Hello,

We build light camera jibs and tripods for schools, churches and small film crews. Our customers want to aim a camera they can't reach, so we need a motorised pan and tilt head to sell with them: about 300 a year, at a middling price.

It carries a camera of up to 2.72 kg, standing or hanging. Cameras are up to 150 mm long, 120 mm wide and 120 mm high, and many have a screen that swings out to the left. Their mass centre lies 25 to 45 mm above the base and up to 30 mm ahead of or behind the tripod socket. Hurried users won't balance them, so the head must still drive with the full weight 60 mm off the tilt axis. Once balanced, the camera must stay put when the joystick is released, with or without power.

Pan should cover one full turn and tilt should go from straight down to straight up, each at 20 degrees a second or more unloaded. Without a camera, and with its platform level, the head may be 360 mm high, swing within 210 mm of the pan axis and weigh 1.5 kg.

It bolts to our flat mounting plates with four 1/4 inch bolts on a 76.2 mm circle. The camera screw is 1/4-20 to ISO 1222. Our joystick box gives two reversible 12 V DC outputs, 12 W in all, through one 7.6 m network cable with an 8P8C plug. It takes no position signal; the operator watches the picture. Please leave places for our accessories, which use four 6-32 screws on a 19.6 mm circle round a 12.7 mm hole.

Use is indoors or in dry weather. Radio emission must stay within the usual limits for video equipment. Our workshop must be able to change a motor.

I understand you mill, turn, saw, bend sheet and print in house, and buy in moulding, casting, extrusion, gear cutting, finishing and electronics.

Regards

The designer's answer:

**What the camera asks of the head**

- The payload weighs 2.72 × 9.81 = 26.7 N.
- Tilt torque, 60 mm off balance: 26.7 × 0.06 = 1.60 N m. The cradle's own weight, an estimated 0.31 kg at the same distance, adds 0.18. Tilt needs 1.78 N m.
- Pan lifts nothing on a level base. It only has to start the mass turning.
- Swing room: a 120 mm high camera on a platform 20 mm under the tilt axis, with one end 105 mm out, has a corner at √(100² + 105²) = 145 mm.

**Decisions**

1. **One upright, on the camera's right.** A yoke with two uprights would be stiffer, but the swung-out screen would strike the left one. The second upright and a longer arm would also add about 150 g of tube before any bearings, which uses up nearly all of the 1.5 kg. So a horizontal arm carries one upright, and the platform reaches back over the pan axis. The tilt axis is 152.4 mm above the arm. That leaves 148.6 mm over the screw heads for the 145 mm corner. The slots hold the tripod socket within 44 mm of the axis, so with its weight 60 mm off, a 150 mm camera with its socket at mid-length reaches 44 + 75 = 119 mm out. On the lowest platform its lower corner swings at √(119² + 54²) = 131 mm and clears the arm from straight down to straight up; a socket 15 mm off the middle makes that 144. Driven past either end, such a camera can still strike: on the highest platform its upper corner swings at √(119² + 100²) = 155 mm. A hanging head holds its camera upright half a turn round, so there this corner meets the arm in normal use. A socket 15 mm off the middle makes it 167 mm, so the tilt axis must rise at least 19 mm; the height limit leaves 35.

2. **Box tube for arm and upright.** A bent 38 × 5 mm bar has almost the same metal area as a 38.1 × 25.4 × 1.6 mm tube, 190 against 193 mm². Its section modulus is 158 mm³ against 1,590. The tube also hides the leads. With the camera in the outermost slot the upright bends under 26.7 × 0.148 = 4.0 N m, which is 2.5 MPa in plain tube. The openings raise this to an estimated 26 MPa, still to be tested. Three walls of the upright carry the 19.6 mm accessory pattern, each facing a window in the opposite wall.

3. **A 20 rpm gearmotor and 5:1 spur gears on each axis.** A 4 rpm gearmotor could drive the axis directly, but its 6 mm shaft would carry the camera's overhang, all its gearbox play would reach the picture, and there would be no hollow centre for leads. The outer gears settle this.
   - The motor is rated at 0.44 N m, so 1.78 N m at 95 % efficiency needs at least 4.3:1.
   - 20 rpm is 120 degrees a second, so 20 at the camera allows at most 6:1.
   - 5:1 gives 0.44 × 5 × 0.95 = 2.09 N m and 24 degrees a second.
   - Teeth are module 0.8, with 20 on a brass pinion and 100 on an aluminium gear. At stall the tooth force is 1.3 N m / 8 mm = 162 N. Over 5.85 mm of shared face that gives 78 MPa in the gear and 108 in the pinion. I hold aluminium to 166 MPa.

4. **The motor sets its own mesh.** The gearbox shaft is 7 mm off centre. The round gearbox turns in a slit clamp, so the shaft moves about 0.1 mm toward or away from the gear per degree. One pinch screw locks it. No slots or shims are needed. An open mesh can nip a finger, so a printed cover on each clamp encloses the pinion and stays 1 to 1.3 mm off the gear's teeth. Behind the slide a bolt head sweeps past, 2.8 mm proud, and the gear begins at 7.5 mm. The cover's 1.6 mm end runs between them, 1.8 mm from the bolt head; on the pan axis it lies 4.6 mm under the turning arm. Two screws hold the cover to the clamp's foot alone, so the ring can still close, and the motor slides out from behind it.

5. **Hollow axles in thin bearings.** Each axle is an aluminium tube with a 21 mm bore, running in two F6705ZZ bearings (25 × 32 × 4). The tilt bearings' ball rows are 23.4 mm apart. With the camera in the outermost slot the nearer one carries 26.7 × 160 / 23.4 = 183 N, against a static rating of about 840 N. A lip at one end of the axle and a retaining ring at the other carry the head when it hangs.

6. **A platform that balances the camera.** A brake would hold any camera but adds mass, wires and a supply that the box doesn't have. I let the user balance the camera and rely on gearbox friction.
   - The platform's top sets 20 to 54 mm under the tilt axis, on a slide with a bolt and wing knob.
   - Eight rows of staggered slots move the camera up to 44 mm fore and aft.
   - At 0.5 N m the knob clamps with 0.5 / (0.2 × 0.0048) = 520 N. In the outermost slot the camera pries with 3.0 N m on an 8.4 mm heel, about 360 N. Hooks behind the slide's bevels catch the platform if the knob is slack.

7. **A square post with the pan motor beside it.** The motor stands shaft up, and its cap ends 1.5 mm above the mounting plane, so a post 2 mm shorter would not fit. Inside the post's lower end sits a foot that stops 0.3 mm short of the flange. Four countersunk screws at 0.5 N m pull with about 700 N each and press the tube's end on the flange. That seat opens at 2,800 N × 11.7 mm = 33 N m, or about 117 N sideways at the tilt axis.

8. **Leads without a slip ring.** One turn of pan doesn't justify one. The tilt leads make two loose turns inside the pan axle between two clips, then run through the arm, up the upright and out of its upper window. Each motor lead uses two socket contacts in parallel. At 0.5 A stalled, the 7.6 m cable loses about 0.3 V. Two 4.7 nF capacitors on each motor lead brush noise to the can.

**Making 300 a year**

- No casting or moulding tool pays at this volume, so the frame is cut from stock.
- Post, arm and upright: 6061-T6 tube, sawn and milled. Plain holes and windows go through flat walls, some of them two walls at a time.
- Flange, foot, bearing carrier, motor clamps, corner block, slide, bracket and camera plate: milled 6061-T6, black anodised. Threads and fits are masked where needed.
- Pan bearing carrier: both seats are one straight bore, cut in one pass.
- Hubs: milled. Axles and arm spacers: turned. All stay bright.
- Gears and pinions: hobbed, so the teeth run straight through.
- Axle spacers: turned acetal.
- Gear covers: printed.
- Bought: gearmotors, bearings, rings, shims, socket, plugs, vinyl caps, clips, label, knob and screws.

**Order of assembly**

1. Press the pan bearings into the carrier. Fit axle, hub, gear, spacers, a picked shim and the ring on the bench.
2. Lower this cartridge into the post and fix it with eight side screws.
3. Screw a gear cover to the pan motor clamp, then set the clamp on its studs. Drive its screws through key holes in the opposite wall, past the waist in the axle.
4. Fit the socket board with both plugs in, then the grommet and the foot.
5. Fit the pan motor with pinion, capacitors and cap, set the mesh by feel and pinch it. Screw on the flange and stick the label on the post.
6. Screw the arm to the pan hub through four spacers.
7. Build the upright with its bearings, axle, gear, covered clamp and corner block. Screw it to the arm from below, then fit the tilt motor.
8. Assemble slide, bracket and camera plate, and screw the slide to the tilt hub.

To change a motor, pull the cap, unsolder two leads and slacken the pinch screw. The pan motor comes out downward, so the flange comes off first.

**Brief against result**

| Target | Verdict |
|---|---|
| 2.72 kg, standing or hanging | Upright met on an estimate, 26 MPa against 166; the arm's stress must still be worked out; upright and arm to be tested |
| Drives 60 mm off balance | Met: 1.78 N m needed, 2.09 rated |
| 20 degrees a second unloaded | Met: 24; about 17 at the full off-balance load |
| Full pan turn; tilt down to up | Met standing: pan ±180 degrees; tilt has no stop, and past straight down or up an unbalanced camera can strike the arm. Missed hanging: there it can strike between them |
| Camera size and screen | Met standing: 148.6 mm of swing room for 145 when balanced, and for 131 between straight down and straight up at 60 mm off balance. Missed hanging off balance, 155 to 167: raise the tilt axis |
| Balance range | Met: 20 to 54 mm high for 25 to 45, 44 mm fore and aft for 30 |
| Stays put when released | To be tested; gearbox friction only |
| 360 mm high | Met: 325 |
| Within 210 mm of the pan axis | Met: 190 |
| 1.5 kg | Met: 1.34 |
| Bolt circle, camera screw, plug, accessories | Met: 6.6 mm holes on 76.2 mm; 1/4-20, 4.5 mm proud; 8P8C; 3.7 mm holes on 19.6 mm round 12.7 |
| 12 V, 12 W | Met: 1 A with both motors stalled |
| Radio emission | To be tested with the 7.6 m cable |
| Motor change | Met |
| Indoors or dry weather | Met: aluminium, plated or blackened steel; no seals needed |
| Middling price | Not costed; price parts and shop hours before release |

**Weak spots, still open**

- Nothing stops the pan. The coiled leads forgive an overrun, not endless turning. A stop that allows the full turn must be added.
- Loose on a table the head tips, because without a camera its mass centre lies an estimated 58 mm off the pan axis and the flange radius is 44 mm. Bolt it down first; a yellow label on the back of the post says so. The buyer has yet to say if that is enough.
- The windows weaken arm and upright in twist. I estimate that a sideways pull above about 80 N at the camera passes my stress limit. Ask the buyer what pull to expect; smaller windows would allow more.
- The covers close off the meshes only; the rest of each gear's rim turns in the open. They must grow to enclose it. With the knob 1.7 turns slack the bolt head can rub on the tilt cover, so set the height with the tilt at rest. A spring must be added under the knob to hold the head back.
- Play in the height guide lets the platform twist about 0.2 degrees while the knob is slack.
- Only 0.85 mm of wall remains between the socket window and the two screws below its middle. Each bears about 700 N: work out the stress there, or narrow the window.

design.py (build123d, millimetres) builds the pieces and their assembly, and ends with product, the parts list, where each made piece names the folder of its shop programs. Its other words: bodies: what moves as one, the first standing still; joins: how the copies of a body hold; joints: a tree, each at 0 in the pose drawn; holds_by: the pair that keeps a setting, or hand, or load; stops: copies that meet at the end of a range; couples: gears, screws, belts and cables; cables: drawn only; order: each copy with the way it comes from, and how far; show: about six seconds of the product at work; stands: false if it is held, hung or bolted down; mounted: what a wall, door or bench holds; comes_out: pulls right out; carries: the load of its use; yearly: how many are made in a year; spec: the ratings, loads, sizes and flows of such a product; drives: what moves each axis; tools: tool points with their payload. Part 1 of 2:

FILE: design.py
"""Motorised pan and tilt head: two 12 V gearmotors, 5:1 spur gears with covered meshes, hollow axles in ball bearings."""
from math import acos, atan2, cos, degrees, pi, radians, sin, sqrt, tan

from build123d import *


INCH = 25.4

# Frame screws: 6-32 UNC, heads to ASME B18.3 and B18.6.3; they and the set screws go in with removable threadlocker
THREAD_D, THREAD_PITCH, TAP_DRILL, CLEAR_D = 3.5, INCH / 32, 2.7, 3.7
HEAD_D, HEAD_H, HEAD_KEY = 5.7, 3.5, 2.78
PAN_HEAD_D, PAN_HEAD_H = 6.8, 2.4
FLAT_HEAD_D, FLAT_HEAD_H, SINK_D, SINK_ANGLE = 6.7, 2.1, 7.2, 82  # the tallest head of ASME B18.6.3 lies under the mounting face
SHORT, CLAMP_SCREW, MEDIUM, SLIDE_SCREW, LONG, ARM_SCREW = (INCH * k / 16 for k in (4, 5, 6, 7, 8, 20))
TAP_DEPTH, DRILL_DEPTH, DRILL_POINT = 8, 10, 118  # blind holes

# Screws of the motor clamps: 4-40 UNC to ASME B18.3; they ride on the driver through the key holes and past the axle's waist
SMALL_THREAD_D, SMALL_PITCH, SMALL_TAP_DRILL, SMALL_CLEAR_D = 2.85, INCH / 40, 2.25, 3.1
SMALL_HEAD_D, SMALL_HEAD_H, SMALL_HEAD_KEY = 4.65, 2.85, 2.38
KEY_HOLE_D, CLAMP_SCREW_SPAN = 5, 28

HUB_PCD, SMALL_PCD, SMALL_BORE = 38.1, 19.6, 12.7
HUB_SQUARE, SMALL_SQUARE = HUB_PCD / sqrt(2), SMALL_PCD / sqrt(2)

# Tubes, and the blocks that slip into them; the blocks are finished to suit each lot of tube
TUBE_W, TUBE_H, WALL = 38.1, 25.4, 1.6
END_SCREW, WINDOW_R = 3.5, 3.2
END_HOLE = END_SCREW + (CLEAR_D - THREAD_D) / 2  # the upright's screws lie at the lower edges of their holes
SERVO_WINDOW, KEY_WINDOW = (44.5, 26.5), 19.5
BLOCK_PLAY, BLOCK_R, BLOCK_T, LEAD_IN = 0.2, 1.5, 8, 0.3
BLOCK_W, BLOCK_H = TUBE_W - 2 * WALL - BLOCK_PLAY, TUBE_H - 2 * WALL - BLOCK_PLAY

# Spindle of either axis; lengths run from the hub's face on the driven link
AXLE_D, AXLE_BORE, AXLE_TAIL = 25.4, 21, 2
WAIST_D, WAIST_L, WAIST_RAMP = 23, 4, 2.5
AXLE_PRESS, AXLE_PLAY, LIP_D, LIP_T, LIP_ROOM, PILOT_D, PILOT_L = 0.06, 0.01, 27.5, 1.5, 0.3, 25.3, 1.4
HUB_T, HUB_D, LOBE_W, BLEND_R = 7.5, 32, 7.2, 3.2
DOG_D, DOG_L, DOG_SEAT_D, HEAD_SEAT = 7, 4, 7.2, 0.5
BEARING_BORE, BEARING_D, BEARING_T, BEARING_FLANGE_D, BEARING_FLANGE_T = 25, 32, 4, 34, 1  # F6705
INNER_RING_D, SHIELD_D, SHIELD_DROP, RUNNING_GAP, SEAT_PRESS = 27.8, 30, 0.3, 0.03, 0.02
RACE_D, RACE_W = 26.9, 1.6
SEAT_D = BEARING_D - SEAT_PRESS
SPACER_D, SPACER_BORE, SPACER_T, SPACER_LAND_D, SPACER_RELIEF = 30.5, 25.2, 2.5, 28, 0.4
SHIM_D, SHIM_T = 32, 0.8  # picked on the bench with a feeler to take up the end play
RING_D, RING_T, GROOVE_D, GROOVE_W = 29, 1.2, 23.9, 1.3  # DIN 471 ring and groove for a 25 mm shaft

# Gears
MODULE = 0.8
PRESSURE_ANGLE, BACKLASH = 20, 0.06
GEAR_TEETH, GEAR_T = 100, 6.35
PINION_TEETH, PINION_T, PINION_AT = 20, 13.5, 8
GEAR_D, PINION_D = MODULE * (GEAR_TEETH + 2), MODULE * (PINION_TEETH + 2)
CENTRES, RATIO = MODULE * (GEAR_TEETH + PINION_TEETH) / 2, GEAR_TEETH / PINION_TEETH
RECESS_D, RECESS_BOSS_D, RECESS_DEPTH = 74, 49, 2.5
RIM_PCD, RIM_HOLES, RIM_HOLE_D, SPARE_HOLE_D = 65.4, 16, 3.3, 5
SET_SCREW_D, SET_SCREW_PITCH, SET_SCREW_L, SET_SCREW_AT = 4, 0.7, 5, 9.5
GEAR_BACK = HUB_T + GEAR_T
HOUSING_AT = GEAR_BACK + SPACER_T + BEARING_FLANGE_T

# Gearmotor, from the face of its gearbox
GEARBOX_D, GEARBOX_L, FACE_PCD, FACE_AT = 37, 26, 31, 29.5
BOSS_D, BOSS_L, SHAFT_OFFSET, SHAFT_D, SHAFT_L, SHAFT_FLAT, FLAT_L = 12, 6, 7, 6, 15, 5.5, 12
CAN_D, CAN_END, TAG_SPAN, TAG_TURN, TAG_L = 34, 59, 22, 45, 6
CAP_D, CAP_BORE, CAP_AT, CAP_L, CAP_R, CAP_FLOOR = 38.5, 33.2, 31.5, 41, 9, 1.8
WIRE_D, WIRE_PITCH, LOOP_R = 1.1, 1.5, 4
WIRE_R = CAN_D / 2 + 0.8

# Brush capacitors under the cap, from the can's rear face
TAG_W, TAG_T = 2.8, 0.5
DISC_D, DISC_T, DISC_R, DISC_UP = 5, 2.5, 1, 7.5
LEG_D, LEG_R, LEG_ROOT, LEG_PITCH, LEG_KNEE, LEG_LAP = 0.5, 0.8, 2, 5, 4.5, 2.5

# Motor clamp
MOTOR_OUT, CLAMP_D, CLAMP_T, CLAMP_FOOT = 45.5, 42.5, 9, 34
EAR_L, EAR_TOP, EAR_SLOPE, PINCH_AT, PINCH_SEAT, PINCH_BORE, SLIT = 8.5, 25.7, 40, 22, 3.5, 6, 1.6
STUD_HOLE_D, STUD_D, STUD_L, STUD_SPAN = 6, 5.9, 1.4, 12  # two studs locate the foot in the wall
CLAMP_AT = FACE_AT + CLAMP_T / 2
CLAMP_DEPTH = CLAMP_AT - HOUSING_AT
CLAMP_REACH = MOTOR_OUT - TUBE_W / 2

# Gear cover on the motor clamp; its end begins GUARD_AT from the hub's face, between the carriage bolt's head and the gear
GUARD_BORE, GUARD_WALL, GUARD_AT, GUARD_GAP = 37.5, 1.6, 4.6, 1
GUARD_TAB, GUARD_SCREWS = (25.9, 19.6, 4), [(-22, -7), (-22, 7)]  # from the motor's axis

# Base
BASE_TURN = -7.5
FLANGE_D, FLANGE_T, MOUNT_PCD, MOUNT_D, MIDDLE_PCD = 88.9, 3, 76.2, 6.6, 29
POST_L, WIRE_HOLE_D, WIRE_HOLE_Z = 85, 9.5, 36
GROMMET_D, GROMMET_BORE, GROMMET_T = 12.7, 6.4, 4.8
LABEL, LABEL_Z = (30, 0.2, 40), 52  # on the post's rear wall
CLIP_BASE, CLIP_JAW, CLIP_GAP, CLIP_UP, CLIP_X = (9, 10, 1.5), (7, 5, 3.6), WIRE_D - 0.2, 5, 40
COIL_R, COIL_PITCH, COIL_TURNS, COIL_Z = 6.5, 21, 2, 46  # slack of the tilt leads in the pan axle
CARRIER_SCREW, CARRIER_SPAN = 6.5, 33.5
CARRIER_LIP = 1
POST_TOP = FLANGE_T + POST_L + CARRIER_LIP

# Post foot, from the post's end. It stops FOOT_DRAW short of the flange, so the flange screws (0.5 N m, 700 N each) press the tube's end on the flange.
FOOT_DRAW, FOOT_FLOOR, FOOT_TOP, FOOT_CHANNEL, FOOT_WINDOW = 0.3, 6.5, 24.5, 16.2, (19, 25.4)
FOOT_GROOVE_W, FOOT_GROOVE_DEPTH = 2, 2.7

# Jack (8P8C, IEC 60603-7) and its board
BOARD_Z, BOARD_SQUARE, JACK_DROP = 28.7, 22.2, 4.2
JACK_W, JACK_H, JACK_L, JACK_BACK_W, JACK_BACK_H, JACK_BACK_L = 15, 16.3, 16.5, 15.6, 19, 11
JACK_BACK_DROP = JACK_DROP - (JACK_BACK_H - JACK_H) / 2
JACK_WINDOW, JACK_WINDOW_R = (16.8, 20.2), 1.6
JACK_FLOOR, JACK_DEPTH, CONTACTS, CONTACT_PITCH, CONTACT_W = -4.2, 12.5, 8, 1.02, 0.45
BOARD_W, BOARD_T, BOARD_SHOULDER, TAIL_W, TAIL_END, TAIL_R = 31.5, 1.6, -6.4, 14.8, -21.7, 0.8
NUT_D, NUT_T, NUT_HOLE, NUT_PILOT_D, NUT_SHANK, NUT_PAD_D = 7.1, 3.2, 5.4, 5.3, 1.5, 7.8  # PEM SMTSO-632-4
BOARD_Y = WALL + NUT_T - TUBE_W / 2  # its two nuts stand it off the wall
FOOT_GROOVE_Y = BOARD_Y + BOARD_T / 2
PEG_D, PEG_SPAN, PEG_UP = 3.45, 11.43, 1.8
PH_PITCH, PH_ENDS, HEADER_H, HEADER_L, HEADER_WALL = 2, 3.9, 4.8, 7.6, 0.6  # JST PH, side entry
PLUG_L, PLUG_AT, PLUG_RIM, PLUG_GRIP = 6.8, 2.8, 0.8, 0.06
WAYS = (2, 3)  # pan and tilt plugs differ, so they can't be crossed
DRAW_HOLE_Z = BOARD_Z - BOARD_SQUARE / 2  # the two screws under the jack, and two in the rear wall, go into the foot
DRAW_SCREW_Z = DRAW_HOLE_Z - (CLEAR_D - THREAD_D) / 2  # these four bear the draw; the three at the tube's end stand clear in their holes

# Arm and upright
ARM_L, ARM_BACK, ARM_WINDOW_X, UPRIGHT_X = 152.4, 25.4, 51, 108.6
CORNER_BORE = 12
UPRIGHT_L, TILT_UP = 177.8, 152.4
PATTERN_Z, PATTERN_STEP, SERVO_WINDOWS_Z = 71.7, 12.7, (35, 110)
ARM_SPACER_D, ARM_SPACER_EDGE = 5.6, 0.2
SPACER_HOLE_D, SPACER_PROUD = 5.7, 0.3  # a spacer drops through the wall under its screw's head and clamps the far wall
ARM_SPACER_L = TUBE_H - WALL + SPACER_PROUD
ARM_Z = POST_TOP + HOUSING_AT
ARM_TOP = ARM_Z + TUBE_H
TILT_X, TILT_Z = UPRIGHT_X - TUBE_H / 2 - HOUSING_AT, ARM_TOP + TILT_UP

# Cradle; bracket and plate are measured from the slide's face
SLIDE_W, SLIDE_L, SLIDE_T, SLIDE_R, SLIDE_SLOT = 38.1, 103.5, 6, 2.5, 5.3
SLIDE_BEVEL, HOOK, HOOK_PLAY = 2, 1.3, 0.05  # the cheeks hook behind 45 degree bevels on the slide
PLATE_DROP, TRAVEL = 54.2, 34
PLATE_REACH, PLATE_W, PLATE_T, PLATE_R, PLATE_CUT = 120.4, 101.6, 5, 2, 21
SLOT_W, SLOT_LONG, SLOT_SHORT, SLOT_WEB = 6.6, 32.5, 24, 3.3  # for the 1/4-20 camera screw of ISO 1222
SLOT_ROWS, SLOT_PITCH, SLOT_EDGE = 8, 12.7, 8
BRACKET_W, BRACKET_T, BRACKET_H, CHEEK, CHEEK_PLAY = 50.8, 9.5, 9.5, 5.8, 0.06
GUIDE_W, HOOK_AT, NOTCH_R = SLIDE_W + CHEEK_PLAY, SLIDE_T - SLIDE_BEVEL + HOOK_PLAY, 1.5
TAB_W, TAB_L, TAB_R, BOLT_DOWN = 14, 25.4, 3.5, 17
PLATE_SCREWS = [(x, side * y) for x, y in ((-5, 12.7), (1, 22.3)) for side in (-1, 1)]
BOLT_D, BOLT_PITCH, BOLT_L, BOLT_HEAD_D, BOLT_HEAD_H = 4.8, INCH / 24, INCH, 11.9, 2.8  # 10-24 UNC, ASME B18.5
BOLT_SQUARE, BOLT_NECK, BOLT_HOLE = 4.9, 3, 5
KNOB_R, KNOB_WING, KNOB_T, KNOB_CORE_D, KNOB_HUB_D, KNOB_HUB_L, KNOB_THREAD = 14.3, 9, 11, 14, 12, 6, 13
KNOB_CROWN_R, KNOB_EDGE_R = 4, 1.5
CAMERA_D, CAMERA_PITCH, CAMERA_SCREW_L, CAMERA_SOCKET = 6.35, INCH / 20, 11.1, 5.5  # 1/4-20 UNC, 4.5 proud of the plate as ISO 1222 asks
THUMB_D, THUMB_H, WASHER_D, WASHER_BORE, WASHER_T = 16, 6, 15.9, 7.1, 1.6
CAMERA_ROW, CAMERA_Y = 3, 4
SLIDE_FACE, PLATE_Z = TILT_X - SLIDE_T, TILT_Z - PLATE_DROP - PLATE_T
BOLT_DROP = PLATE_DROP + PLATE_T + BOLT_DOWN

# Camcorder, from its tripod socket; sections of the grip (y, left, right, top, radius) run from the back to the lens
GRIP_SECTIONS = [(-47, 0, 27, 41, 8), (-36, 0, 34, 45, 12), (-12, 0, 33, 40, 13), (20, 0, 30, 32, 12), (50, 0, 25, 26, 9)]
LENS_X, LENS_Z, LENS_D, LENS_BACK, LENS_END, LENS_SEAMS, SEAM = 4, 33, 46, -45, 72, (48, 68), 0.7
SHUTTER_D, SHUTTER_DEPTH, SHUTTER = 33, 3, (25, 14, 2)
SHOULDER, SHOULDER_AT = (30, 96, 49), (-10, 7, 24.5)
COVER_W, COVER_RISE, COVER_END = 26, 2, 8
BATTERY, BATTERY_AT = (31, 14, 40), (1, -42, 20.5)
DOOR, DOOR_AT, SCREEN = (85, 9, 46), (-73, 49, 23.5), (60, 0.6, 34)
STRAPS = [([(29, -39), (57, -10), (23, 46)], 2, 24, 10), ([(52, -21), (59, 0), (53, 24)], 6, 8, 30)]  # band, pad: arc, thickness, z, height
TOP_KEYS = [(1, -21, 59.5, 9, 5), (-20, -30, 50, 5, 11), (-20, -5, 50, 5, 8)]  # zoom, power, mode: x, y, top, width, length
SIDE_PORTS = [(-16, 17, 16, 9), (5, 29, 6, 6), (-2, 40, 6, 4), (-33, 26, 3, 12)]  # y, z, length, height

ON_FLOOR = (Align.CENTER, Align.CENTER, Align.MIN)
HANGING = (Align.CENTER, Align.CENTER, Align.MAX)


def polar(radius, angle):
    return radius * cos(radians(angle)), radius * sin(radians(angle))


def circle_of(pcd, count, start=0):
    return [polar(pcd / 2, start + 360 * k / count) for k in range(count)]


def corners(width, height):
    return [(x * width / 2, y * height / 2) for x in (-1, 1) for y in (-1, 1)]


def facing(point, way):
    """A place whose z points out of a face."""
    return Plane(origin=point, z_dir=way).location


def slot_row_x(row):
    return SLOT_EDGE - PLATE_REACH + row * SLOT_PITCH


def slot_row(row):
    """Middle and length of the three slots in a row; the short one changes ends from row to row."""
    way = -1 if row % 2 else 1
    first = -(SLOT_LONG + SLOT_SHORT) / 2 - SLOT_WEB
    step = SLOT_LONG + SLOT_WEB
    return [(way * first, SLOT_LONG), (way * (first + step), SLOT_LONG), (way * step, SLOT_SHORT)]


def header_width(ways):
    return (ways - 1) * PH_PITCH + PH_ENDS


HUB_HOLES, CORNER_HOLES = circle_of(HUB_PCD, 4, 45), corners(SMALL_SQUARE, HUB_SQUARE)
PAIR, CLAMP_PAIR, STUD_PAIR, BOARD_PAIR = ((-span / 2, span / 2) for span in (HUB_SQUARE, CLAMP_SCREW_SPAN, STUD_SPAN, BOARD_SQUARE))
BOARD_HOLES, CARRIER_ROWS = [(x, BOARD_SQUARE / 2) for x in BOARD_PAIR], (CARRIER_SCREW, CARRIER_SPAN - CARRIER_SCREW)
SIDES = ((0, -1), (-1, 0), (1, 0), (0, 1))
FOOT_SIDES = SIDES[:3]
HEADER_X = [side * (TAIL_W - header_width(ways)) / 2 for side, ways in zip((-1, 1), WAYS)]


# ---------------------------------------------------------------- shared features

def blind_thread(diameter, drill):
    """The room of a blind tapped hole, from its mouth toward -z."""
    point = drill / 2 / tan(radians(DRILL_POINT / 2))
    with BuildPart(mode=Mode.PRIVATE) as room:
        Cylinder(diameter / 2, TAP_DEPTH, align=HANGING)
        Cylinder(drill / 2, DRILL_DEPTH, align=HANGING)
        with Locations((0, 0, -DRILL_DEPTH)):
            Cone(0, drill / 2, point, align=HANGING)
    return room.part


def clamp_pattern(motor_wall):
    """Along x: the holes for a motor clamp's screws and studs, or the key holes in the wall opposite."""
    with BuildSketch(mode=Mode.PRIVATE) as pattern:
        with GridLocations(CLAMP_SCREW_SPAN, 0, 2, 1):
            Circle((SMALL_CLEAR_D if motor_wall else KEY_HOLE_D) / 2)
        if motor_wall:
            with GridLocations(STUD_SPAN, 0, 2, 1):
                Circle(STUD_HOLE_D / 2)
    return pattern.sketch


def block_outline():
    """What slips into the post."""
    with BuildSketch(mode=Mode.PRIVATE) as outline:
        RectangleRounded(BLOCK_W, BLOCK_W, BLOCK_R)
    return outline.sketch


def tube_section(width, height):
    with BuildSketch(mode=Mode.PRIVATE) as section:
        Rectangle(width, height)
        Rectangle(width - 2 * WALL, height - 2 * WALL, mode=Mode.SUBTRACT)
    return section.sketch


def small_pattern():
    with BuildSketch(mode=Mode.PRIVATE) as pattern:
        Circle(SMALL_BORE / 2)
        with PolarLocations(SMALL_PCD / 2, 4, 45):
            Circle(CLEAR_D / 2)
    return pattern.sketch


def gear_outline(teeth):
    """Involute teeth, 2.25 modules deep, with a tooth on +x."""
    pitch = MODULE * teeth / 2
    base, tip, root = pitch * cos(radians(PRESSURE_ANGLE)), pitch + MODULE, pitch - 1.25 * MODULE
    foot = max(base, root)

    def involute(radius):
        return tan(acos(base / radius)) - acos(base / radius)

    def half(radius):
        return degrees((pi * MODULE / 2 - BACKLASH) / (2 * pitch) + involute(pitch) - involute(max(radius, base)))

    with BuildSketch(mode=Mode.PRIVATE) as outline:
        with BuildLine():
            with BuildLine(mode=Mode.PRIVATE) as tooth:
                for side in (-1, 1):
                    ThreePointArc(*[polar(r, side * half(r)) for r in (foot, (foot + tip) / 2, tip)])
                    if root < base:
                        Line(polar(root, side * half(root)), polar(base, side * half(base)))
                ThreePointArc(polar(tip, -half(tip)), (tip, 0), polar(tip, half(tip)))
                ThreePointArc(polar(root, half(root)), polar(root, 180 / teeth), polar(root, 360 / teeth - half(root)))
            add([edge.rotate(Axis.Z, 360 * k / teeth) for k in range(teeth) for edge in tooth.edges()])
        make_face()
    return outline.sketch


def rims(part, diameter, *heights):
    """The round edges of that diameter at those heights."""
    return [e for e in part.edges().filter_by(GeomType.CIRCLE)
            if abs(2 * e.radius - diameter) < 0.001 and any(abs(e.arc_center.Z - z) < 0.001 for z in heights)]


# ---------------------------------------------------------------- base

def make_flange():
    with BuildPart() as flange:
        with BuildSketch():
            Circle(FLANGE_D / 2)
            Circle(SMALL_BORE / 2, mode=Mode.SUBTRACT)
            with PolarLocations(MOUNT_PCD / 2, 4, 45):  # for 1/4 inch bolts
                Circle(MOUNT_D / 2, mode=Mode.SUBTRACT)
            for pcd, count in ((MOUNT_PCD, 4), (HUB_PCD, 4), (MIDDLE_PCD, 4), (SMALL_PCD, 8)):
                with PolarLocations(pcd / 2, count):
                    Circle(CLEAR_D / 2, mode=Mode.SUBTRACT)
        extrude(amount=FLANGE_T)
        with Locations(*[facing((x, y, 0), (0, 0, -1)) for x, y in HUB_HOLES]):
            CounterSinkHole(CLEAR_D / 2, SINK_D / 2, counter_sink_angle=SINK_ANGLE)
    return flange.part


def make_post():
    section, top = tube_section(TUBE_W, TUBE_W), POST_L + CARRIER_LIP
    clamp_holes = {side: clamp_pattern(side > 0) for side in (-1, 1)}
    with BuildPart() as post:
        extrude(section, amount=POST_L)
        with BuildSketch(Plane.YZ):  # both side walls: carrier, foot, motor leads
            with Locations(*[(y, top - down) for y in PAIR for down in CARRIER_ROWS], (0, END_HOLE)):
                Circle(CLEAR_D / 2)
            with Locations((0, WIRE_HOLE_Z)):
                Circle(WIRE_HOLE_D / 2)
        extrude(amount=TUBE_W, both=True, mode=Mode.SUBTRACT)
        for side, holes in clamp_holes.items():
            with BuildSketch(Plane.YZ), Locations((0, top - CLAMP_DEPTH)):
                add(holes)
            extrude(amount=side * TUBE_W, mode=Mode.SUBTRACT)
        with BuildSketch(Plane.XZ):  # front wall: jack, board and foot
            with Locations((0, BOARD_Z - JACK_BACK_DROP)):
                RectangleRounded(*JACK_WINDOW, JACK_WINDOW_R)
            with Locations(*[(x, BOARD_Z + z) for x, z in BOARD_HOLES], (0, END_HOLE)):
                Circle(CLEAR_D / 2)
        extrude(amount=TUBE_W, mode=Mode.SUBTRACT)
        with Locations(*[facing((x, 0, DRAW_HOLE_Z), (0, 1, 0)) for x in BOARD_PAIR]):  # front and rear wall
            Hole(CLEAR_D / 2)
    return post.part


def make_post_foot():
    """A floor with a window to the plugs, and two cheeks whose groove steadies the jack board; z = 0 is the post's end."""
    outline, thread = block_outline(), blind_thread(THREAD_D, TAP_DRILL)
    with BuildPart() as foot:
        with BuildSketch(Plane.XY.offset(FOOT_DRAW)):
            add(outline)
        extrude(amount=FOOT_TOP - FOOT_DRAW)
        with Locations((0, FOOT_GROOVE_Y, FOOT_TOP)):
            Box(TUBE_W, FOOT_GROOVE_W, FOOT_GROOVE_DEPTH, align=HANGING, mode=Mode.SUBTRACT)
        chamfer(foot.edges().group_by(Axis.Z)[-1], LEAD_IN)
        with Locations((0, 0, FOOT_FLOOR)):
            Box(FOOT_CHANNEL, TUBE_W, FOOT_TOP, align=ON_FLOOR, mode=Mode.SUBTRACT)
        with BuildSketch():
            RectangleRounded(*FOOT_WINDOW, WINDOW_R)
        extrude(amount=FOOT_FLOOR + LEAD_IN, mode=Mode.SUBTRACT)
        with Locations(*[facing((x, y, FOOT_DRAW), (0, 0, -1)) for x, y in HUB_HOLES],
                       *[facing((x, y, DRAW_SCREW_Z), (0, y, 0)) for x, y in corners(BOARD_SQUARE, BLOCK_W)]):
            add(thread, mode=Mode.SUBTRACT)
        with Locations(*[facing((0, 0, END_HOLE), (x, y, 0)) for x, y in FOOT_SIDES]):
            Cylinder(THREAD_D / 2, TUBE_W, align=ON_FLOOR, mode=Mode.SUBTRACT)
    return foot.part


def make_bearing_carrier():
    """One bore seats both pan bearings; their flanges lie on its ends, and the lip at z = 0 lies on the post."""
    outline = block_outline()
    with BuildPart() as carrier:
        extrude(outline, amount=-CARRIER_SPAN)
        chamfer(carrier.edges().group_by(Axis.Z)[0], LEAD_IN)
        with BuildSketch():
            RectangleRounded(TUBE_W, TUBE_W, LEAD_IN)
        extrude(amount=-CARRIER_LIP)
        Hole(SEAT_D / 2)
        chamfer(rims(carrier, SEAT_D, 0, -CARRIER_SPAN), LEAD_IN)
        with Locations(*[facing((0, y, -down), (1, 0, 0)) for y in PAIR for down in CARRIER_ROWS]):
            Hole(THREAD_D / 2)
        with Locations(*[facing((0, y, -CLAMP_DEPTH), (1, 0, 0)) for y in CLAMP_PAIR]):  # ways of the clamp screws
            Hole(KEY_HOLE_D / 2)
    return carrier.part


def make_jack_board():
    """Its tail brings the motor sockets down to the post's open end."""
    with BuildPart() as board:
        with BuildSketch() as outline:
            half = [(TAIL_W / 2, TAIL_END), (TAIL_W / 2, BOARD_SHOULDER), (BOARD_W / 2, BOARD_SHOULDER), (BOARD_W / 2, BOARD_W / 2)]
            Polygon(*half, *[(-x, y) for x, y in reversed(half)], align=None)
            fillet(outline.vertices().group_by(Axis.Y)[1].sort_by(Axis.X)[1:3], TAIL_R)
            with Locations(*BOARD_HOLES):
                Circle(NUT_HOLE / 2, mode=Mode.SUBTRACT)
            with Locations((0, PEG_UP - JACK_DROP)), GridLocations(PEG_SPAN, 0, 2, 1):
                Circle(PEG_D / 2, mode=Mode.SUBTRACT)
        extrude(amount=BOARD_T)
    return board.part


# ---------------------------------------------------------------- pieces of both joints

def make_hub():
    with BuildPart() as hub:
        with BuildSketch() as outline:
            Circle(HUB_D / 2)
            for angle in (45, -45):
                SlotCenterToCenter(HUB_PCD, LOBE_W, rotation=angle)
            fillet(outline.vertices().filter_by(lambda v: Vector(v).length < HUB_PCD / 2), BLEND_R)
        extrude(amount=HUB_T)
        with BuildSketch(Plane.XY.offset(HUB_T)), Locations(*HUB_HOLES):  # dogs that key the gear and lengthen the threads
            Circle(DOG_D / 2)
        extrude(amount=DOG_L)
        chamfer(rims(hub, DOG_D, HUB_T + DOG_L), LEAD_IN)
        with Locations(facing((0, 0, 0), (0, 0, -1))):  # seat of the axle's lip
            CounterBoreHole(AXLE_D / 2, LIP_D / 2 + LIP_ROOM, LIP_T)
        chamfer(rims(hub, AXLE_D, LIP_T), 2 * LEAD_IN)
        with Locations(*HUB_HOLES):
            Hole(THREAD_D / 2)
    return hub.part


def ring_at(span):
    """Where the retaining ring begins, on a housing that is span long."""
    return HOUSING_AT + span + BEARING_FLANGE_T + SPACER_T + SHIM_T


def axle(span):
    length = ring_at(span) + RING_T + AXLE_TAIL
    with BuildPart() as tube:
        Cylinder((AXLE_D - AXLE_PLAY) / 2, GEAR_BACK - LEAD_IN, align=ON_FLOOR)
        Cylinder((BEARING_BORE - AXLE_PLAY) / 2, length, align=ON_FLOOR)  # the 1 inch axle is turned down for catalogue bearings
        Cylinder(PILOT_D / 2, PILOT_L, align=HANGING)  # centres the arm or the slide
        Cylinder((AXLE_D + AXLE_PRESS) / 2, HUB_T - LEAD_IN, align=ON_FLOOR)  # press seat of the hub
        Cylinder(LIP_D / 2, LIP_T, align=ON_FLOOR)  # carries the head when it hangs
        Hole(AXLE_BORE / 2)
        chamfer(rims(tube, BEARING_BORE - AXLE_PLAY, length) + rims(tube, PILOT_D, -PILOT_L) + rims(tube, AXLE_BORE, -PILOT_L, length), LEAD_IN)
        with BuildSketch(Plane.XY.offset(length - AXLE_TAIL)):
            Circle(AXLE_D)
            Circle(GROOVE_D / 2, mode=Mode.SUBTRACT)
        extrude(amount=-GROOVE_W, mode=Mode.SUBTRACT)
        with BuildSketch(Plane.XZ), Locations((0, CLAMP_AT)):  # waist that the clamp screws pass
            half = [(AXLE_D, WAIST_L / 2 + WAIST_RAMP), (BEARING_BORE / 2, WAIST_L / 2 + WAIST_RAMP), (WAIST_D / 2, WAIST_L / 2)]
            Polygon(*half, *[(r, -z) for r, z in reversed(half)], align=None)
        revolve(mode=Mode.SUBTRACT)
    return tube.part


def make_pan_axle():
    return axle(CARRIER_SPAN)


def make_tilt_axle():
    return axle(TUBE_H)


def make_axle_spacer():
    """Its land on z = 0 bears on the bearing's inner ring only."""
    with BuildPart() as spacer:
        Cylinder(SPACER_LAND_D / 2, SPACER_T, align=ON_FLOOR)
        with Locations((0, 0, SPACER_RELIEF)):
            Cylinder(SPACER_D / 2, SPACER_T - SPACER_RELIEF, align=ON_FLOOR)
        Hole(SPACER_BORE / 2)
    return spacer.part


def make_gear():
    outline = gear_outline(GEAR_TEETH)
    with BuildPart() as gear:
        extrude(outline, amount=GEAR_T, dir=(0, 0, 1))
        with BuildSketch(Plane.XY.offset(GEAR_T)):
            Circle(RECESS_D / 2)
            Circle(RECESS_BOSS_D / 2, mode=Mode.SUBTRACT)
        extrude(amount=-RECESS_DEPTH, mode=Mode.SUBTRACT)
        Hole(AXLE_D / 2)
        chamfer(rims(gear, AXLE_D, 0), LEAD_IN)
        for z, side, depth in ((0, -1, DOG_L), (GEAR_T, 1, HEAD_SEAT)):  # seats of the hub's dogs and of the screw heads
            with Locations(*[facing((x, y, z), (0, 0, side)) for x, y in HUB_HOLES]):
                CounterBoreHole(CLEAR_D / 2, DOG_SEAT_D / 2, depth)
        with PolarLocations(HUB_PCD / 2, 4):
            Hole(SPARE_HOLE_D / 2)
        with PolarLocations(RIM_PCD / 2, RIM_HOLES):
            Hole(RIM_HOLE_D / 2)
    return gear.part


def make_pinion():
    outline = gear_outline(PINION_TEETH)
    with BuildPart() as pinion:
        extrude(outline, amount=PINION_T, dir=(0, 0, 1))
        Hole(SHAFT_D / 2)
        chamfer(rims(pinion, SHAFT_D, PINION_T), LEAD_IN)
        with Locations(facing((0, 0, SET_SCREW_AT), (1, 0, 0))):
            Cylinder(SET_SCREW_D / 2, PINION_D, align=ON_FLOOR, mode=Mode.SUBTRACT)
    return pinion.part


def clamp_outline(reach):
    ring, foot = CLAMP_D / 2, CLAMP_FOOT / 2
    neck, ear_root = -sqrt(ring ** 2 - foot ** 2), (-EAR_L, -sqrt(ring ** 2 - EAR_L ** 2))
    slope_end = polar(ring, EAR_SLOPE - 90)
    slope_top = (slope_end[0] - (EAR_TOP + slope_end[1]) / tan(radians(EAR_SLOPE)), -EAR_TOP)
    with BuildSketch(mode=Mode.PRIVATE) as outline:
        with BuildLine():
            Polyline((neck, foot), (-reach, foot), (-reach, -foot), (neck, -foot))
            RadiusArc((neck, -foot), ear_root, -ring)
            Polyline(ear_root, (-EAR_L, -EAR_TOP), slope_top, slope_end)
            ThreePointArc(slope_end, (ring, 0), (neck, foot))
        make_face()
        fillet(outline.vertices().filter_by(lambda v: Vector(v).length < ring + 0.1 and v.X < 0), BLEND_R)
        fillet(outline.vertices().group_by(Axis.Y)[0], BLOCK_R)
    return outline.sketch


def make_motor_clamp():
    """A slit ring on a foot that faces -x; the pinch screw comes from +x."""
    outline, thread = clamp_outline(CLAMP_REACH), blind_thread(SMALL_THREAD_D, SMALL_TAP_DRILL)
    with BuildPart() as clamp:
        extrude(outline, amount=CLAMP_T / 2, both=True)
        Hole(GEARBOX_D / 2)
        chamfer(rims(clamp, GEARBOX_D, CLAMP_T / 2), LEAD_IN)
        with Locations(*[facing((-CLAMP_REACH, y, 0), (-1, 0, 0)) for y in CLAMP_PAIR]):
            add(thread, mode=Mode.SUBTRACT)
        with Locations(*[facing((-CLAMP_REACH, y, 0), (-1, 0, 0)) for y in STUD_PAIR]):
            Cylinder(STUD_D / 2, STUD_L, align=ON_FLOOR)
        chamfer(clamp.edges().group_by(Axis.X)[0], LEAD_IN)
        for x, diameter in ((-CLAMP_D / 2, THREAD_D), (0, CLEAR_D), (PINCH_SEAT, PINCH_BORE)):
            with Locations(facing((x, -PINCH_AT, 0), (1, 0, 0))):
                Cylinder(diameter / 2, CLAMP_D / 2, align=ON_FLOOR, mode=Mode.SUBTRACT)
        Box(SLIT, EAR_TOP, CLAMP_T, align=(Align.CENTER, Align.MAX, Align.CENTER), mode=Mode.SUBTRACT)
        with Locations(*GUARD_SCREWS):  # for the gear cover
            Hole(SMALL_THREAD_D / 2)
    return clamp.part


def make_gear_cover():
    """A cup round the pinion, with a slot for the gear; it stands on the clamp's face at z = 0 and leaves the motor room to turn."""
    floor = GUARD_AT + GUARD_WALL - FACE_AT
    with BuildPart() as cover:
        Cylinder(GUARD_BORE / 2 + GUARD_WALL, GUARD_WALL - floor, align=HANGING)
        Box(*GUARD_TAB, align=(Align.MAX, Align.CENTER, Align.MAX))
        Cylinder(GUARD_BORE / 2, -floor, align=HANGING, mode=Mode.SUBTRACT)
        with Locations((-MOTOR_OUT, 0, floor)):
            Cylinder(GEAR_D / 2 + GUARD_GAP, GEAR_BACK + GUARD_GAP - GUARD_AT - GUARD_WALL, align=ON_FLOOR, mode=Mode.SUBTRACT)
        with Locations(*GUARD_SCREWS):
            Hole(SMALL_CLEAR_D / 2)
    return cover.part


# ---------------------------------------------------------------- arm

def make_arm():
    """The origin is on the pan axis, in the underside."""
    section = tube_section(TUBE_W, TUBE_H)
    ends = (END_HOLE - ARM_BACK, ARM_L - ARM_BACK - END_HOLE)
    middle = Plane.XY.offset(TUBE_H / 2)
    with BuildPart() as arm:
        with BuildSketch(Plane.YZ.offset(-ARM_BACK)), Locations((0, TUBE_H / 2)):
            add(section)
        extrude(amount=ARM_L)
        with BuildSketch(middle):  # both walls: pan bore, hub and corner screws
            Circle(AXLE_D / 2)
            with Locations(*HUB_HOLES, *[(UPRIGHT_X + x, y) for x, y in CORNER_HOLES], *[(x, 0) for x in ends]):
                Circle(CLEAR_D / 2)
        extrude(amount=TUBE_H, both=True, mode=Mode.SUBTRACT)
        with BuildSketch(middle):  # top wall
            with Locations(*HUB_HOLES):
                Circle(SPACER_HOLE_D / 2)
            with Locations((ARM_WINDOW_X, 0)):
                RectangleRounded(*SERVO_WINDOW, WINDOW_R)
            with Locations((UPRIGHT_X, 0)):
                Circle(CORNER_BORE / 2)  # way of the tilt leads
        extrude(amount=TUBE_H, mode=Mode.SUBTRACT)
        with BuildSketch(middle), Locations((UPRIGHT_X, 0)):  # bottom wall
            RectangleRounded(KEY_WINDOW, KEY_WINDOW, WINDOW_R)
            with Locations(*CORNER_HOLES):
                Circle(SPACER_HOLE_D / 2)
        extrude(amount=-TUBE_H, mode=Mode.SUBTRACT)
        with Locations(*[facing((x, 0, TUBE_H / 2), (0, 1, 0)) for x in ends]):
            Hole(CLEAR_D / 2)
    return arm.part


def make_arm_spacer():
    with BuildPart() as spacer:
        Cylinder(ARM_SPACER_D / 2, ARM_SPACER_L, align=ON_FLOOR)
        chamfer(rims(spacer, ARM_SPACER_D, 0, ARM_SPACER_L), ARM_SPACER_EDGE)
        Hole(CLEAR_D / 2)
    return spacer.part


def make_corner_block():
    with BuildPart() as block:
        with BuildSketch():
            RectangleRounded(BLOCK_H, BLOCK_W, BLOCK_R)
            Circle(CORNER_BORE / 2, mode=Mode.SUBTRACT)
        extrude(amount=BLOCK_T)
        chamfer(block.edges().group_by(Axis.Z)[-1], LEAD_IN)
        chamfer(rims(block, CORNER_BORE, 0), LEAD_IN)
        with Locations(*CORNER_HOLES):
            Hole(THREAD_D / 2)
        with Locations(facing((0, 0, END_SCREW), (1, 0, 0)), facing((0, 0, END_SCREW), (0, 1, 0))):
            Hole(THREAD_D / 2)
    return block.part


def make_upright():
    section, pattern = tube_section(TUBE_H, TUBE_W), small_pattern()
    clamp_holes, top_hole = {side: clamp_pattern(side < 0) for side in (1, -1)}, UPRIGHT_L - END_HOLE
    with BuildPart() as upright:
        extrude(section, amount=UPRIGHT_L)
        for side, holes in clamp_holes.items():  # front, back: each pattern faces a window in the other wall
            with BuildSketch(Plane.XZ):
                with Locations((0, PATTERN_Z + side * PATTERN_STEP)):
                    add(pattern)
                with Locations((0, PATTERN_Z - side * PATTERN_STEP)):
                    RectangleRounded(KEY_WINDOW, KEY_WINDOW, WINDOW_R)
                with Locations((0, END_HOLE), (0, top_hole)):
                    Circle(CLEAR_D / 2)
                with Locations((CLAMP_DEPTH - TUBE_H / 2, TILT_UP)):
                    add(holes, rotation=90)
            extrude(amount=side * TUBE_W, mode=Mode.SUBTRACT)
        with BuildSketch(Plane.YZ):  # outer wall
            with Locations((0, PATTERN_Z)):
                add(pattern)
            with Locations(*[(0, z) for z in SERVO_WINDOWS_Z]):
                RectangleRounded(*SERVO_WINDOW, WINDOW_R, rotation=90)
        extrude(amount=TUBE_H, mode=Mode.SUBTRACT)
        with BuildSketch(Plane.YZ), Locations((0, PATTERN_Z)):  # inner wall
            RectangleRounded(KEY_WINDOW, KEY_WINDOW, WINDOW_R)
        extrude(amount=-TUBE_H, mode=Mode.SUBTRACT)
        with Locations(facing((0, 0, END_HOLE), (1, 0, 0))):
            Hole(CLEAR_D / 2)
        with Locations(facing((0, 0, TILT_UP), (1, 0, 0))):  # seats of the tilt bearings
            Hole(SEAT_D / 2)
    return upright.part


# ---------------------------------------------------------------- cradle

def make_slide():
    """The origin is on the tilt axis; the bolt's square neck stops in the ends of the slot."""
    overrun = BOLT_SQUARE / 2 - sqrt(SLIDE_SLOT ** 2 - BOLT_SQUARE ** 2) / 2
    with BuildPart() as slide:
        with BuildSketch():
            with Locations((0, (SLIDE_W - SLIDE_L) / 2)):
                RectangleRounded(SLIDE_W, SLIDE_L, SLIDE_R)
            Circle(AXLE_D / 2, mode=Mode.SUBTRACT)
            with Locations((0, TRAVEL / 2 - BOLT_DROP)):
                SlotCenterToCenter(TRAVEL + 2 * overrun, SLIDE_SLOT, rotation=90, mode=Mode.SUBTRACT)
        extrude(amount=-SLIDE_T)
        with BuildSketch(Plane.XZ), GridLocations(SLIDE_W, 0, 2, 1):  # bevels for the bracket's hooks
            RegularPolygon(SLIDE_BEVEL, 4)
        extrude(amount=SLIDE_L, both=True, mode=Mode.SUBTRACT)
        with Locations(*HUB_HOLES):
            Hole(CLEAR_D / 2)
    return slide.part


def make_plate_bracket():
    """A bar whose cheeks run on the slide's edges and hook behind them, with a tab for the bolt; the plate lies on z = 0.
    The hooks and the tab's end carry the camera's overhang, also while the knob is slack."""
    with BuildPart() as bracket:
        with BuildSketch(Plane.YZ.offset(CHEEK)) as outline:
            Rectangle(BRACKET_W, BRACKET_H, align=(Align.CENTER, Align.MAX))
            Rectangle(TAB_W, TAB_L, align=(Align.CENTER, Align.MAX))
            fillet(outline.vertices().group_by(Axis.Y)[1].sort_by(Axis.X)[1:3], TAB_R)
            fillet(outline.vertices().group_by(Axis.Y)[0], TAB_R)
            with Locations((0, -BOLT_DOWN)):
                Circle(BOLT_HOLE / 2, mode=Mode.SUBTRACT)
        extrude(amount=-CHEEK - BRACKET_T)
        with BuildSketch():
            half = [(CHEEK, GUIDE_W / 2 - HOOK), (HOOK_AT + HOOK, GUIDE_W / 2 - HOOK), (HOOK_AT, GUIDE_W / 2), (0, GUIDE_W / 2)]
            Polygon(*half, *[(x, -y) for x, y in reversed(half)], align=None)
        extrude(amount=-TAB_L, mode=Mode.SUBTRACT)
        with Locations(*PLATE_SCREWS):
            Hole(THREAD_D / 2)
    return bracket.part


def make_camera_plate():
    with BuildPart() as plate:
        with BuildSketch() as outline:
            half = [(CHEEK, BRACKET_W / 2), (CHEEK - PLATE_CUT, PLATE_W / 2), (-PLATE_REACH, PLATE_W / 2)]
            Polygon(*half, *[(x, -y) for x, y in reversed(half)], align=None)
            fillet(outline.vertices().filter_by(lambda v: v.X < 0), PLATE_R)
            with Locations((CHEEK - NOTCH_R, 0)):  # the notch runs on the slide's edges and lengthens the bracket's guide
                RectangleRounded(2 * CHEEK, GUIDE_W, NOTCH_R, mode=Mode.SUBTRACT)
            for length in (SLOT_LONG, SLOT_SHORT):
                with Locations(*[(slot_row_x(row), y) for row in range(SLOT_ROWS) for y, long in slot_row(row) if long == length]):
                    SlotOverall(length, SLOT_W, rotation=90, mode=Mode.SUBTRACT)
        extrude(amount=PLATE_T)
        with Locations(*PLATE_SCREWS):
            Hole(CLEAR_D / 2)
    return plate.part


# ---------------------------------------------------------------- bought parts

def make_socket_screw(length, diameter=THREAD_D, head_d=HEAD_D, head_h=HEAD_H, key=HEAD_KEY):
    with BuildPart() as screw:
        Cylinder(head_d / 2, head_h, align=ON_FLOOR)
        Cylinder(diameter / 2, length, align=HANGING)
        chamfer(rims(screw, head_d, head_h) + rims(screw, diameter, -length), LEAD_IN)
        with BuildSketch(Plane.XY.offset(head_h)):
            RegularPolygon(key / 2, 6, major_radius=False)
        extrude(amount=-2, mode=Mode.SUBTRACT)
    return screw.part


def make_clamp_screw():
    return make_socket_screw(CLAMP_SCREW, SMALL_THREAD_D, SMALL_HEAD_D, SMALL_HEAD_H, SMALL_HEAD_KEY)


def cross_recess():
    with BuildSketch(mode=Mode.PRIVATE) as cross:
        for angle in (0, 90):
            Rectangle(3.6, 0.8, rotation=angle)
    return cross.sketch


def make_gear_screw():
    cross = cross_recess()
    with BuildPart() as screw:
        Cylinder(PAN_HEAD_D / 2, PAN_HEAD_H, align=ON_FLOOR)
        fillet(rims(screw, PAN_HEAD_D, PAN_HEAD_H), 1.6)
        Cylinder(THREAD_D / 2, SHORT, align=HANGING)
        extrude(Pos(0, 0, PAN_HEAD_H) * cross, amount=-1.6, mode=Mode.SUBTRACT)
    return screw.part


def sink_depth(outer, inner):
    return (outer - inner) / 2 / tan(radians(SINK_ANGLE / 2))


def make_flange_screw():
    cross = cross_recess()
    with BuildPart() as screw:
        with Locations((0, 0, -FLAT_HEAD_H)):
            Cone(THREAD_D / 2, FLAT_HEAD_D / 2, sink_depth(FLAT_HEAD_D, THREAD_D), align=ON_FLOOR)
        Cylinder(FLAT_HEAD_D / 2, FLAT_HEAD_H - sink_depth(FLAT_HEAD_D, THREAD_D), align=HANGING)
        Cylinder(THREAD_D / 2, MEDIUM, align=HANGING)
        extrude(cross, amount=-1.4, mode=Mode.SUBTRACT)
    return screw.part


def make_set_screw():
    with BuildPart() as screw:
        Cylinder(SET_SCREW_D / 2, SET_SCREW_L, align=HANGING)
        chamfer(rims(screw, SET_SCREW_D, -SET_SCREW_L), 0.45)
        with BuildSketch():
            RegularPolygon(1, 6, major_radius=False)
        extrude(amount=-1.5, mode=Mode.SUBTRACT)
    return screw.part


def make_washer(outside, bore, thickness):
    with BuildPart() as washer:
        Cylinder(outside / 2, thickness, align=ON_FLOOR)
        Hole(bore / 2)
    return washer.part


def make_bearing_outer():
    """The flange stands on z = 0; the shields lie a little under the faces."""
    with BuildPart() as ring:
        Cylinder(BEARING_FLANGE_D / 2, BEARING_FLANGE_T, align=ON_FLOOR)
        Cylinder(BEARING_D / 2, BEARING_T - BEARING_FLANGE_T, align=HANGING)
        chamfer(rims(ring, BEARING_D, BEARING_FLANGE_T - BEARING_T), LEAD_IN)
        Hole(SHIELD_D / 2)
        with Locations((0, 0, BEARING_FLANGE_T - BEARING_T / 2)):
            Cylinder(SHIELD_D / 2, BEARING_T - 2 * SHIELD_DROP)
        Hole((INNER_RING_D + RUNNING_GAP) / 2)
        with Locations((0, 0, BEARING_FLANGE_T - BEARING_T / 2)):  # the row of balls
            Cylinder(SHIELD_D / 2, RACE_W - RUNNING_GAP)
        Hole((RACE_D + RUNNING_GAP) / 2)
    return ring.part


def make_bearing_inner():
    with BuildPart() as ring:
        with Locations((0, 0, BEARING_FLANGE_T)):
            Cylinder(INNER_RING_D / 2, BEARING_T, align=HANGING)
        Hole(BEARING_BORE / 2)
        with BuildSketch(Plane.XY.offset(BEARING_FLANGE_T - BEARING_T / 2)):  # raceway
            Circle(SHIELD_D / 2)
            Circle(RACE_D / 2, mode=Mode.SUBTRACT)
        extrude(amount=RACE_W / 2, both=True, mode=Mode.SUBTRACT)
    return ring.part


def make_retaining_ring():
    with BuildPart() as ring:
        with BuildSketch():
            with Locations((0, 0.5)):
                Circle(RING_D / 2)
            with Locations((0, -14)), GridLocations(5.6, 0, 2, 1):
                Circle(2.1)
                Circle(1, mode=Mode.SUBTRACT)
            Circle(GROOVE_D / 2, mode=Mode.SUBTRACT)
            Rectangle(1.8, RING_D, align=(Align.CENTER, Align.MAX), mode=Mode.SUBTRACT)
        extrude(amount=RING_T)
    return ring.part


def make_gearmotor():
    """A brushed motor on a greased spur gearbox, whose face is z = 0; the shaft leaves toward -z, off centre toward +x."""
    with BuildPart() as motor:
        Cylinder(GEARBOX_D / 2, GEARBOX_L, align=ON_FLOOR)
        chamfer(rims(motor, GEARBOX_D, 0, GEARBOX_L), LEAD_IN)
        Cylinder(CAN_D / 2, CAN_END, align=ON_FLOOR)
        fillet(rims(motor, CAN_D, CAN_END), 2)
        Cylinder(5, CAN_END + 3, align=ON_FLOOR)  # rear bearing
        Cylinder(13, 0.5, align=ON_FLOOR, mode=Mode.SUBTRACT)
        with Locations((SHAFT_OFFSET, 0, -BOSS_L)):
            Cylinder(BOSS_D / 2, BOSS_L + 1, align=ON_FLOOR)
            Cylinder((SHAFT_D + RUNNING_GAP) / 2, 2 * BOSS_L, align=ON_FLOOR, mode=Mode.SUBTRACT)
        with PolarLocations(FACE_PCD / 2, 6, 30):  # M3, unused
            Cylinder(1.5, 3.4, align=ON_FLOOR, mode=Mode.SUBTRACT)
        with Locations((0, 0, GEARBOX_L + 3)), PolarLocations(CAN_D / 2, 4, 70):  # staking marks
            Sphere(1, mode=Mode.SUBTRACT)
        with Locations((0, 0, CAN_END)), PolarLocations(TAG_SPAN / 2, 2, TAG_TURN):  # solder tags
            Box(TAG_W, TAG_T, TAG_L, align=ON_FLOOR)
    return motor.part


def make_gearmotor_shaft():
    with BuildPart() as shaft:
        with Locations((0, 0, -BOSS_L - SHAFT_L)):
            Cylinder(SHAFT_D / 2, SHAFT_L + 2 * BOSS_L, align=ON_FLOOR)
        chamfer(rims(shaft, SHAFT_D, -BOSS_L - SHAFT_L), LEAD_IN)
        with Locations((SHAFT_FLAT - SHAFT_D / 2, 0, -BOSS_L - SHAFT_L)):
            Box(SHAFT_D, SHAFT_D, FLAT_L, align=(Align.MIN, Align.CENTER, Align.MIN), mode=Mode.SUBTRACT)
    return shaft.part


def make_brush_capacitor():
    """A ceramic disc. Its short leg laps a motor's tag, whose face is y = 0; the foot of its long leg lies on the can at z = 0."""
    plane = Plane.YZ.shift_origin((0, (LEG_D + LEG_PITCH) / 2, 0))
    ends = {-1: [(-LEG_PITCH / 2, LEG_KNEE - LEG_LAP)], 1: [(LEG_PITCH / 2, LEG_D / 2), (LEG_PITCH / 2 + LEG_R + LEG_LAP, LEG_D / 2)]}
    with BuildPart() as capacitor:
        with BuildSketch(plane), Locations((0, DISC_UP)):
            Circle(DISC_D / 2)
        extrude(amount=DISC_T / 2, both=True)
        fillet(capacitor.edges().filter_by(GeomType.CIRCLE), DISC_R)
        for side, end in ends.items():
            with BuildLine(plane) as leg:
                FilletPolyline((side * LEG_ROOT / 2, DISC_UP), (side * LEG_PITCH / 2, LEG_KNEE), *end, radius=LEG_R)
            path = leg.wire()
            with BuildSketch(Plane(origin=path @ 0, z_dir=path % 0)):
                Circle(LEG_D / 2)
            sweep(path=path)
    return capacitor.part

def make_motor_cap():
    """Dipped vinyl; on +x it is stretched over the two leads."""
    with BuildPart() as cap:
        for diameter, length, radius, mode in ((CAP_D, CAP_L, CAP_R, Mode.ADD), (CAP_BORE, CAP_L - CAP_FLOOR, CAP_R - CAP_FLOOR, Mode.SUBTRACT)):
            with BuildSketch(Plane.XZ) as profile:
                Rectangle(diameter / 2, length, align=Align.MIN)
                fillet(profile.vertices().group_by(Axis.Y)[-1].sort_by(Axis.X)[-1], radius)
            revolve(mode=mode)
        with Locations((0, 0, CAP_L)):  # crown and drip
            Cone(CAP_D / 2 - CAP_R - 0.5, 1, 1.1, align=ON_FLOOR)
            Cone(1.5, 0.4, 2.8, align=ON_FLOOR)
        Box(WIRE_R + 0.8, 2 * WIRE_PITCH + 0.4, CAN_END - CAP_AT + 4, align=(Align.MIN, Align.CENTER, Align.MIN), mode=Mode.SUBTRACT)
    return cap.part


def make_jack():
    """It stands on the board at z = 0, latch toward +y."""
    with BuildPart() as jack:
        with Locations((0, JACK_DROP - JACK_BACK_DROP)):
            Box(JACK_BACK_W, JACK_BACK_H, JACK_BACK_L, align=ON_FLOOR)
        chamfer(jack.edges().filter_by(Axis.Z), 0.5)
        Box(JACK_W, JACK_H, JACK_L, align=ON_FLOOR)
        with BuildSketch(Plane.XY.offset(JACK_L)), Locations((0, JACK_FLOOR)):
            for width, height in ((11.9, 6.9), (6.3, 9), (4.1, 10.8)):  # plug and latch, IEC 60603-7
                Rectangle(width, height, align=(Align.CENTER, Align.MIN))
        extrude(amount=-JACK_DEPTH, mode=Mode.SUBTRACT)
        with Locations((0, JACK_FLOOR, JACK_L - JACK_DEPTH)), GridLocations(CONTACT_PITCH, 0, CONTACTS, 1):
            Box(CONTACT_W, 2 * CONTACT_W, JACK_DEPTH - 1.5, align=ON_FLOOR)
        with Locations((0, PEG_UP)), GridLocations(PEG_SPAN, 0, 2, 1):
            Cylinder(PEG_D / 2 - 0.05, BOARD_T + 1, align=HANGING)
    return jack.part


def make_header(ways):
    """Its mouth is toward +z, the board on its -y side."""
    with BuildPart() as header:
        Box(header_width(ways), HEADER_H, HEADER_L, align=ON_FLOOR)
        with Locations((0, 0, PLUG_AT)):
            Box(header_width(ways) - 2 * HEADER_WALL, HEADER_H - 2 * HEADER_WALL, PLUG_L, align=ON_FLOOR, mode=Mode.SUBTRACT)
            Box(PH_PITCH, HEADER_H, PLUG_L, align=(Align.CENTER, Align.MIN, Align.MIN), mode=Mode.SUBTRACT)  # keyway
    return header.part


def make_plug(ways):
    with BuildPart() as plug:
        Box(header_width(ways) - 2 * HEADER_WALL + PLUG_GRIP, HEADER_H - 2 * HEADER_WALL, PLUG_L, align=ON_FLOOR)
        Box(PH_PITCH - 0.2, HEADER_H / 2, PLUG_L, align=(Align.CENTER, Align.MIN, Align.MIN))  # key
        with Locations((0, 0, PLUG_L)):  # rim to draw it by
            Box(header_width(ways), HEADER_H - 2 * HEADER_WALL, PLUG_RIM, align=HANGING)
    return plug.part


def make_board_nut():
    with BuildPart() as nut:
        Cylinder(NUT_D / 2, NUT_T, align=ON_FLOOR)
        Cylinder(NUT_PILOT_D / 2, NUT_SHANK, align=HANGING)
        Hole(THREAD_D / 2)
    return nut.part


def make_grommet():
    with BuildPart() as grommet:
        with BuildSketch(Plane.XZ) as profile:
            Rectangle(GROMMET_D / 2, GROMMET_T, align=(Align.MIN, Align.CENTER))
            fillet(profile.vertices().group_by(Axis.X)[-1], 1)
            with Locations((WIRE_HOLE_D / 2, 0)):
                Rectangle(GROMMET_D, WALL, align=(Align.MIN, Align.CENTER), mode=Mode.SUBTRACT)
        revolve()
        Hole(GROMMET_BORE / 2)
    return grommet.part


def make_label():
    with BuildPart() as label:
        Box(*LABEL, align=(Align.CENTER, Align.MIN, Align.CENTER))
    return label.part


def make_cable_clip():
    """It sticks on at z = 0; its jaw pinches a pair of leads that runs along y."""
    with BuildPart() as clip:
        Box(*CLIP_BASE, align=ON_FLOOR)
        Box(*CLIP_JAW, align=ON_FLOOR)
        with Locations((-WIRE_PITCH, 0, CLIP_BASE[2])):
            Box(*CLIP_JAW[:2], CLIP_GAP, align=(Align.MIN, Align.CENTER, Align.MIN), mode=Mode.SUBTRACT)
    return clip.part


def make_carriage_bolt():
    with BuildPart() as bolt:
        with BuildSketch(Plane.XZ):
            with BuildLine():
                TangentArc((0, BOLT_HEAD_H), (BOLT_HEAD_D / 2, 0.4), tangent=(1, 0))
                Polyline((BOLT_HEAD_D / 2, 0.4), (BOLT_HEAD_D / 2, 0), (BOLT_D / 2, 0), (BOLT_D / 2, -BOLT_L), (0, -BOLT_L), (0, BOLT_HEAD_H))
            make_face()
        revolve()
        Box(BOLT_SQUARE, BOLT_SQUARE, BOLT_NECK, align=HANGING)
    return bolt.part


def make_wing_knob():
    with BuildPart() as knob:
        with BuildSketch(Plane.XY.offset(KNOB_HUB_L)) as wings:
            Circle(KNOB_CORE_D / 2)
            with PolarLocations(KNOB_R / 2, 3):
                SlotOverall(KNOB_R, KNOB_WING)
            fillet(wings.vertices().filter_by(lambda v: v.X ** 2 + v.Y ** 2 < (KNOB_CORE_D / 2 + 0.1) ** 2), BLEND_R)
        extrude(amount=KNOB_T)
        fillet(knob.edges().group_by(Axis.Z)[-1], KNOB_CROWN_R)
        fillet(knob.edges().group_by(Axis.Z)[0], KNOB_EDGE_R)
        Cylinder(KNOB_HUB_D / 2, KNOB_HUB_L + 2, align=ON_FLOOR)
        Cylinder(BOLT_D / 2, KNOB_THREAD, align=ON_FLOOR, mode=Mode.SUBTRACT)
    return knob.part


def make_camera_screw():
    with BuildPart() as screw:
        Cylinder(THUMB_D / 2, THUMB_H, align=ON_FLOOR)
        with PolarLocations(THUMB_D / 2, 18):
            Cylinder(0.6, THUMB_H, align=ON_FLOOR, mode=Mode.SUBTRACT)
        Cylinder(CAMERA_D / 2, CAMERA_SCREW_L, align=HANGING)
    return screw.part
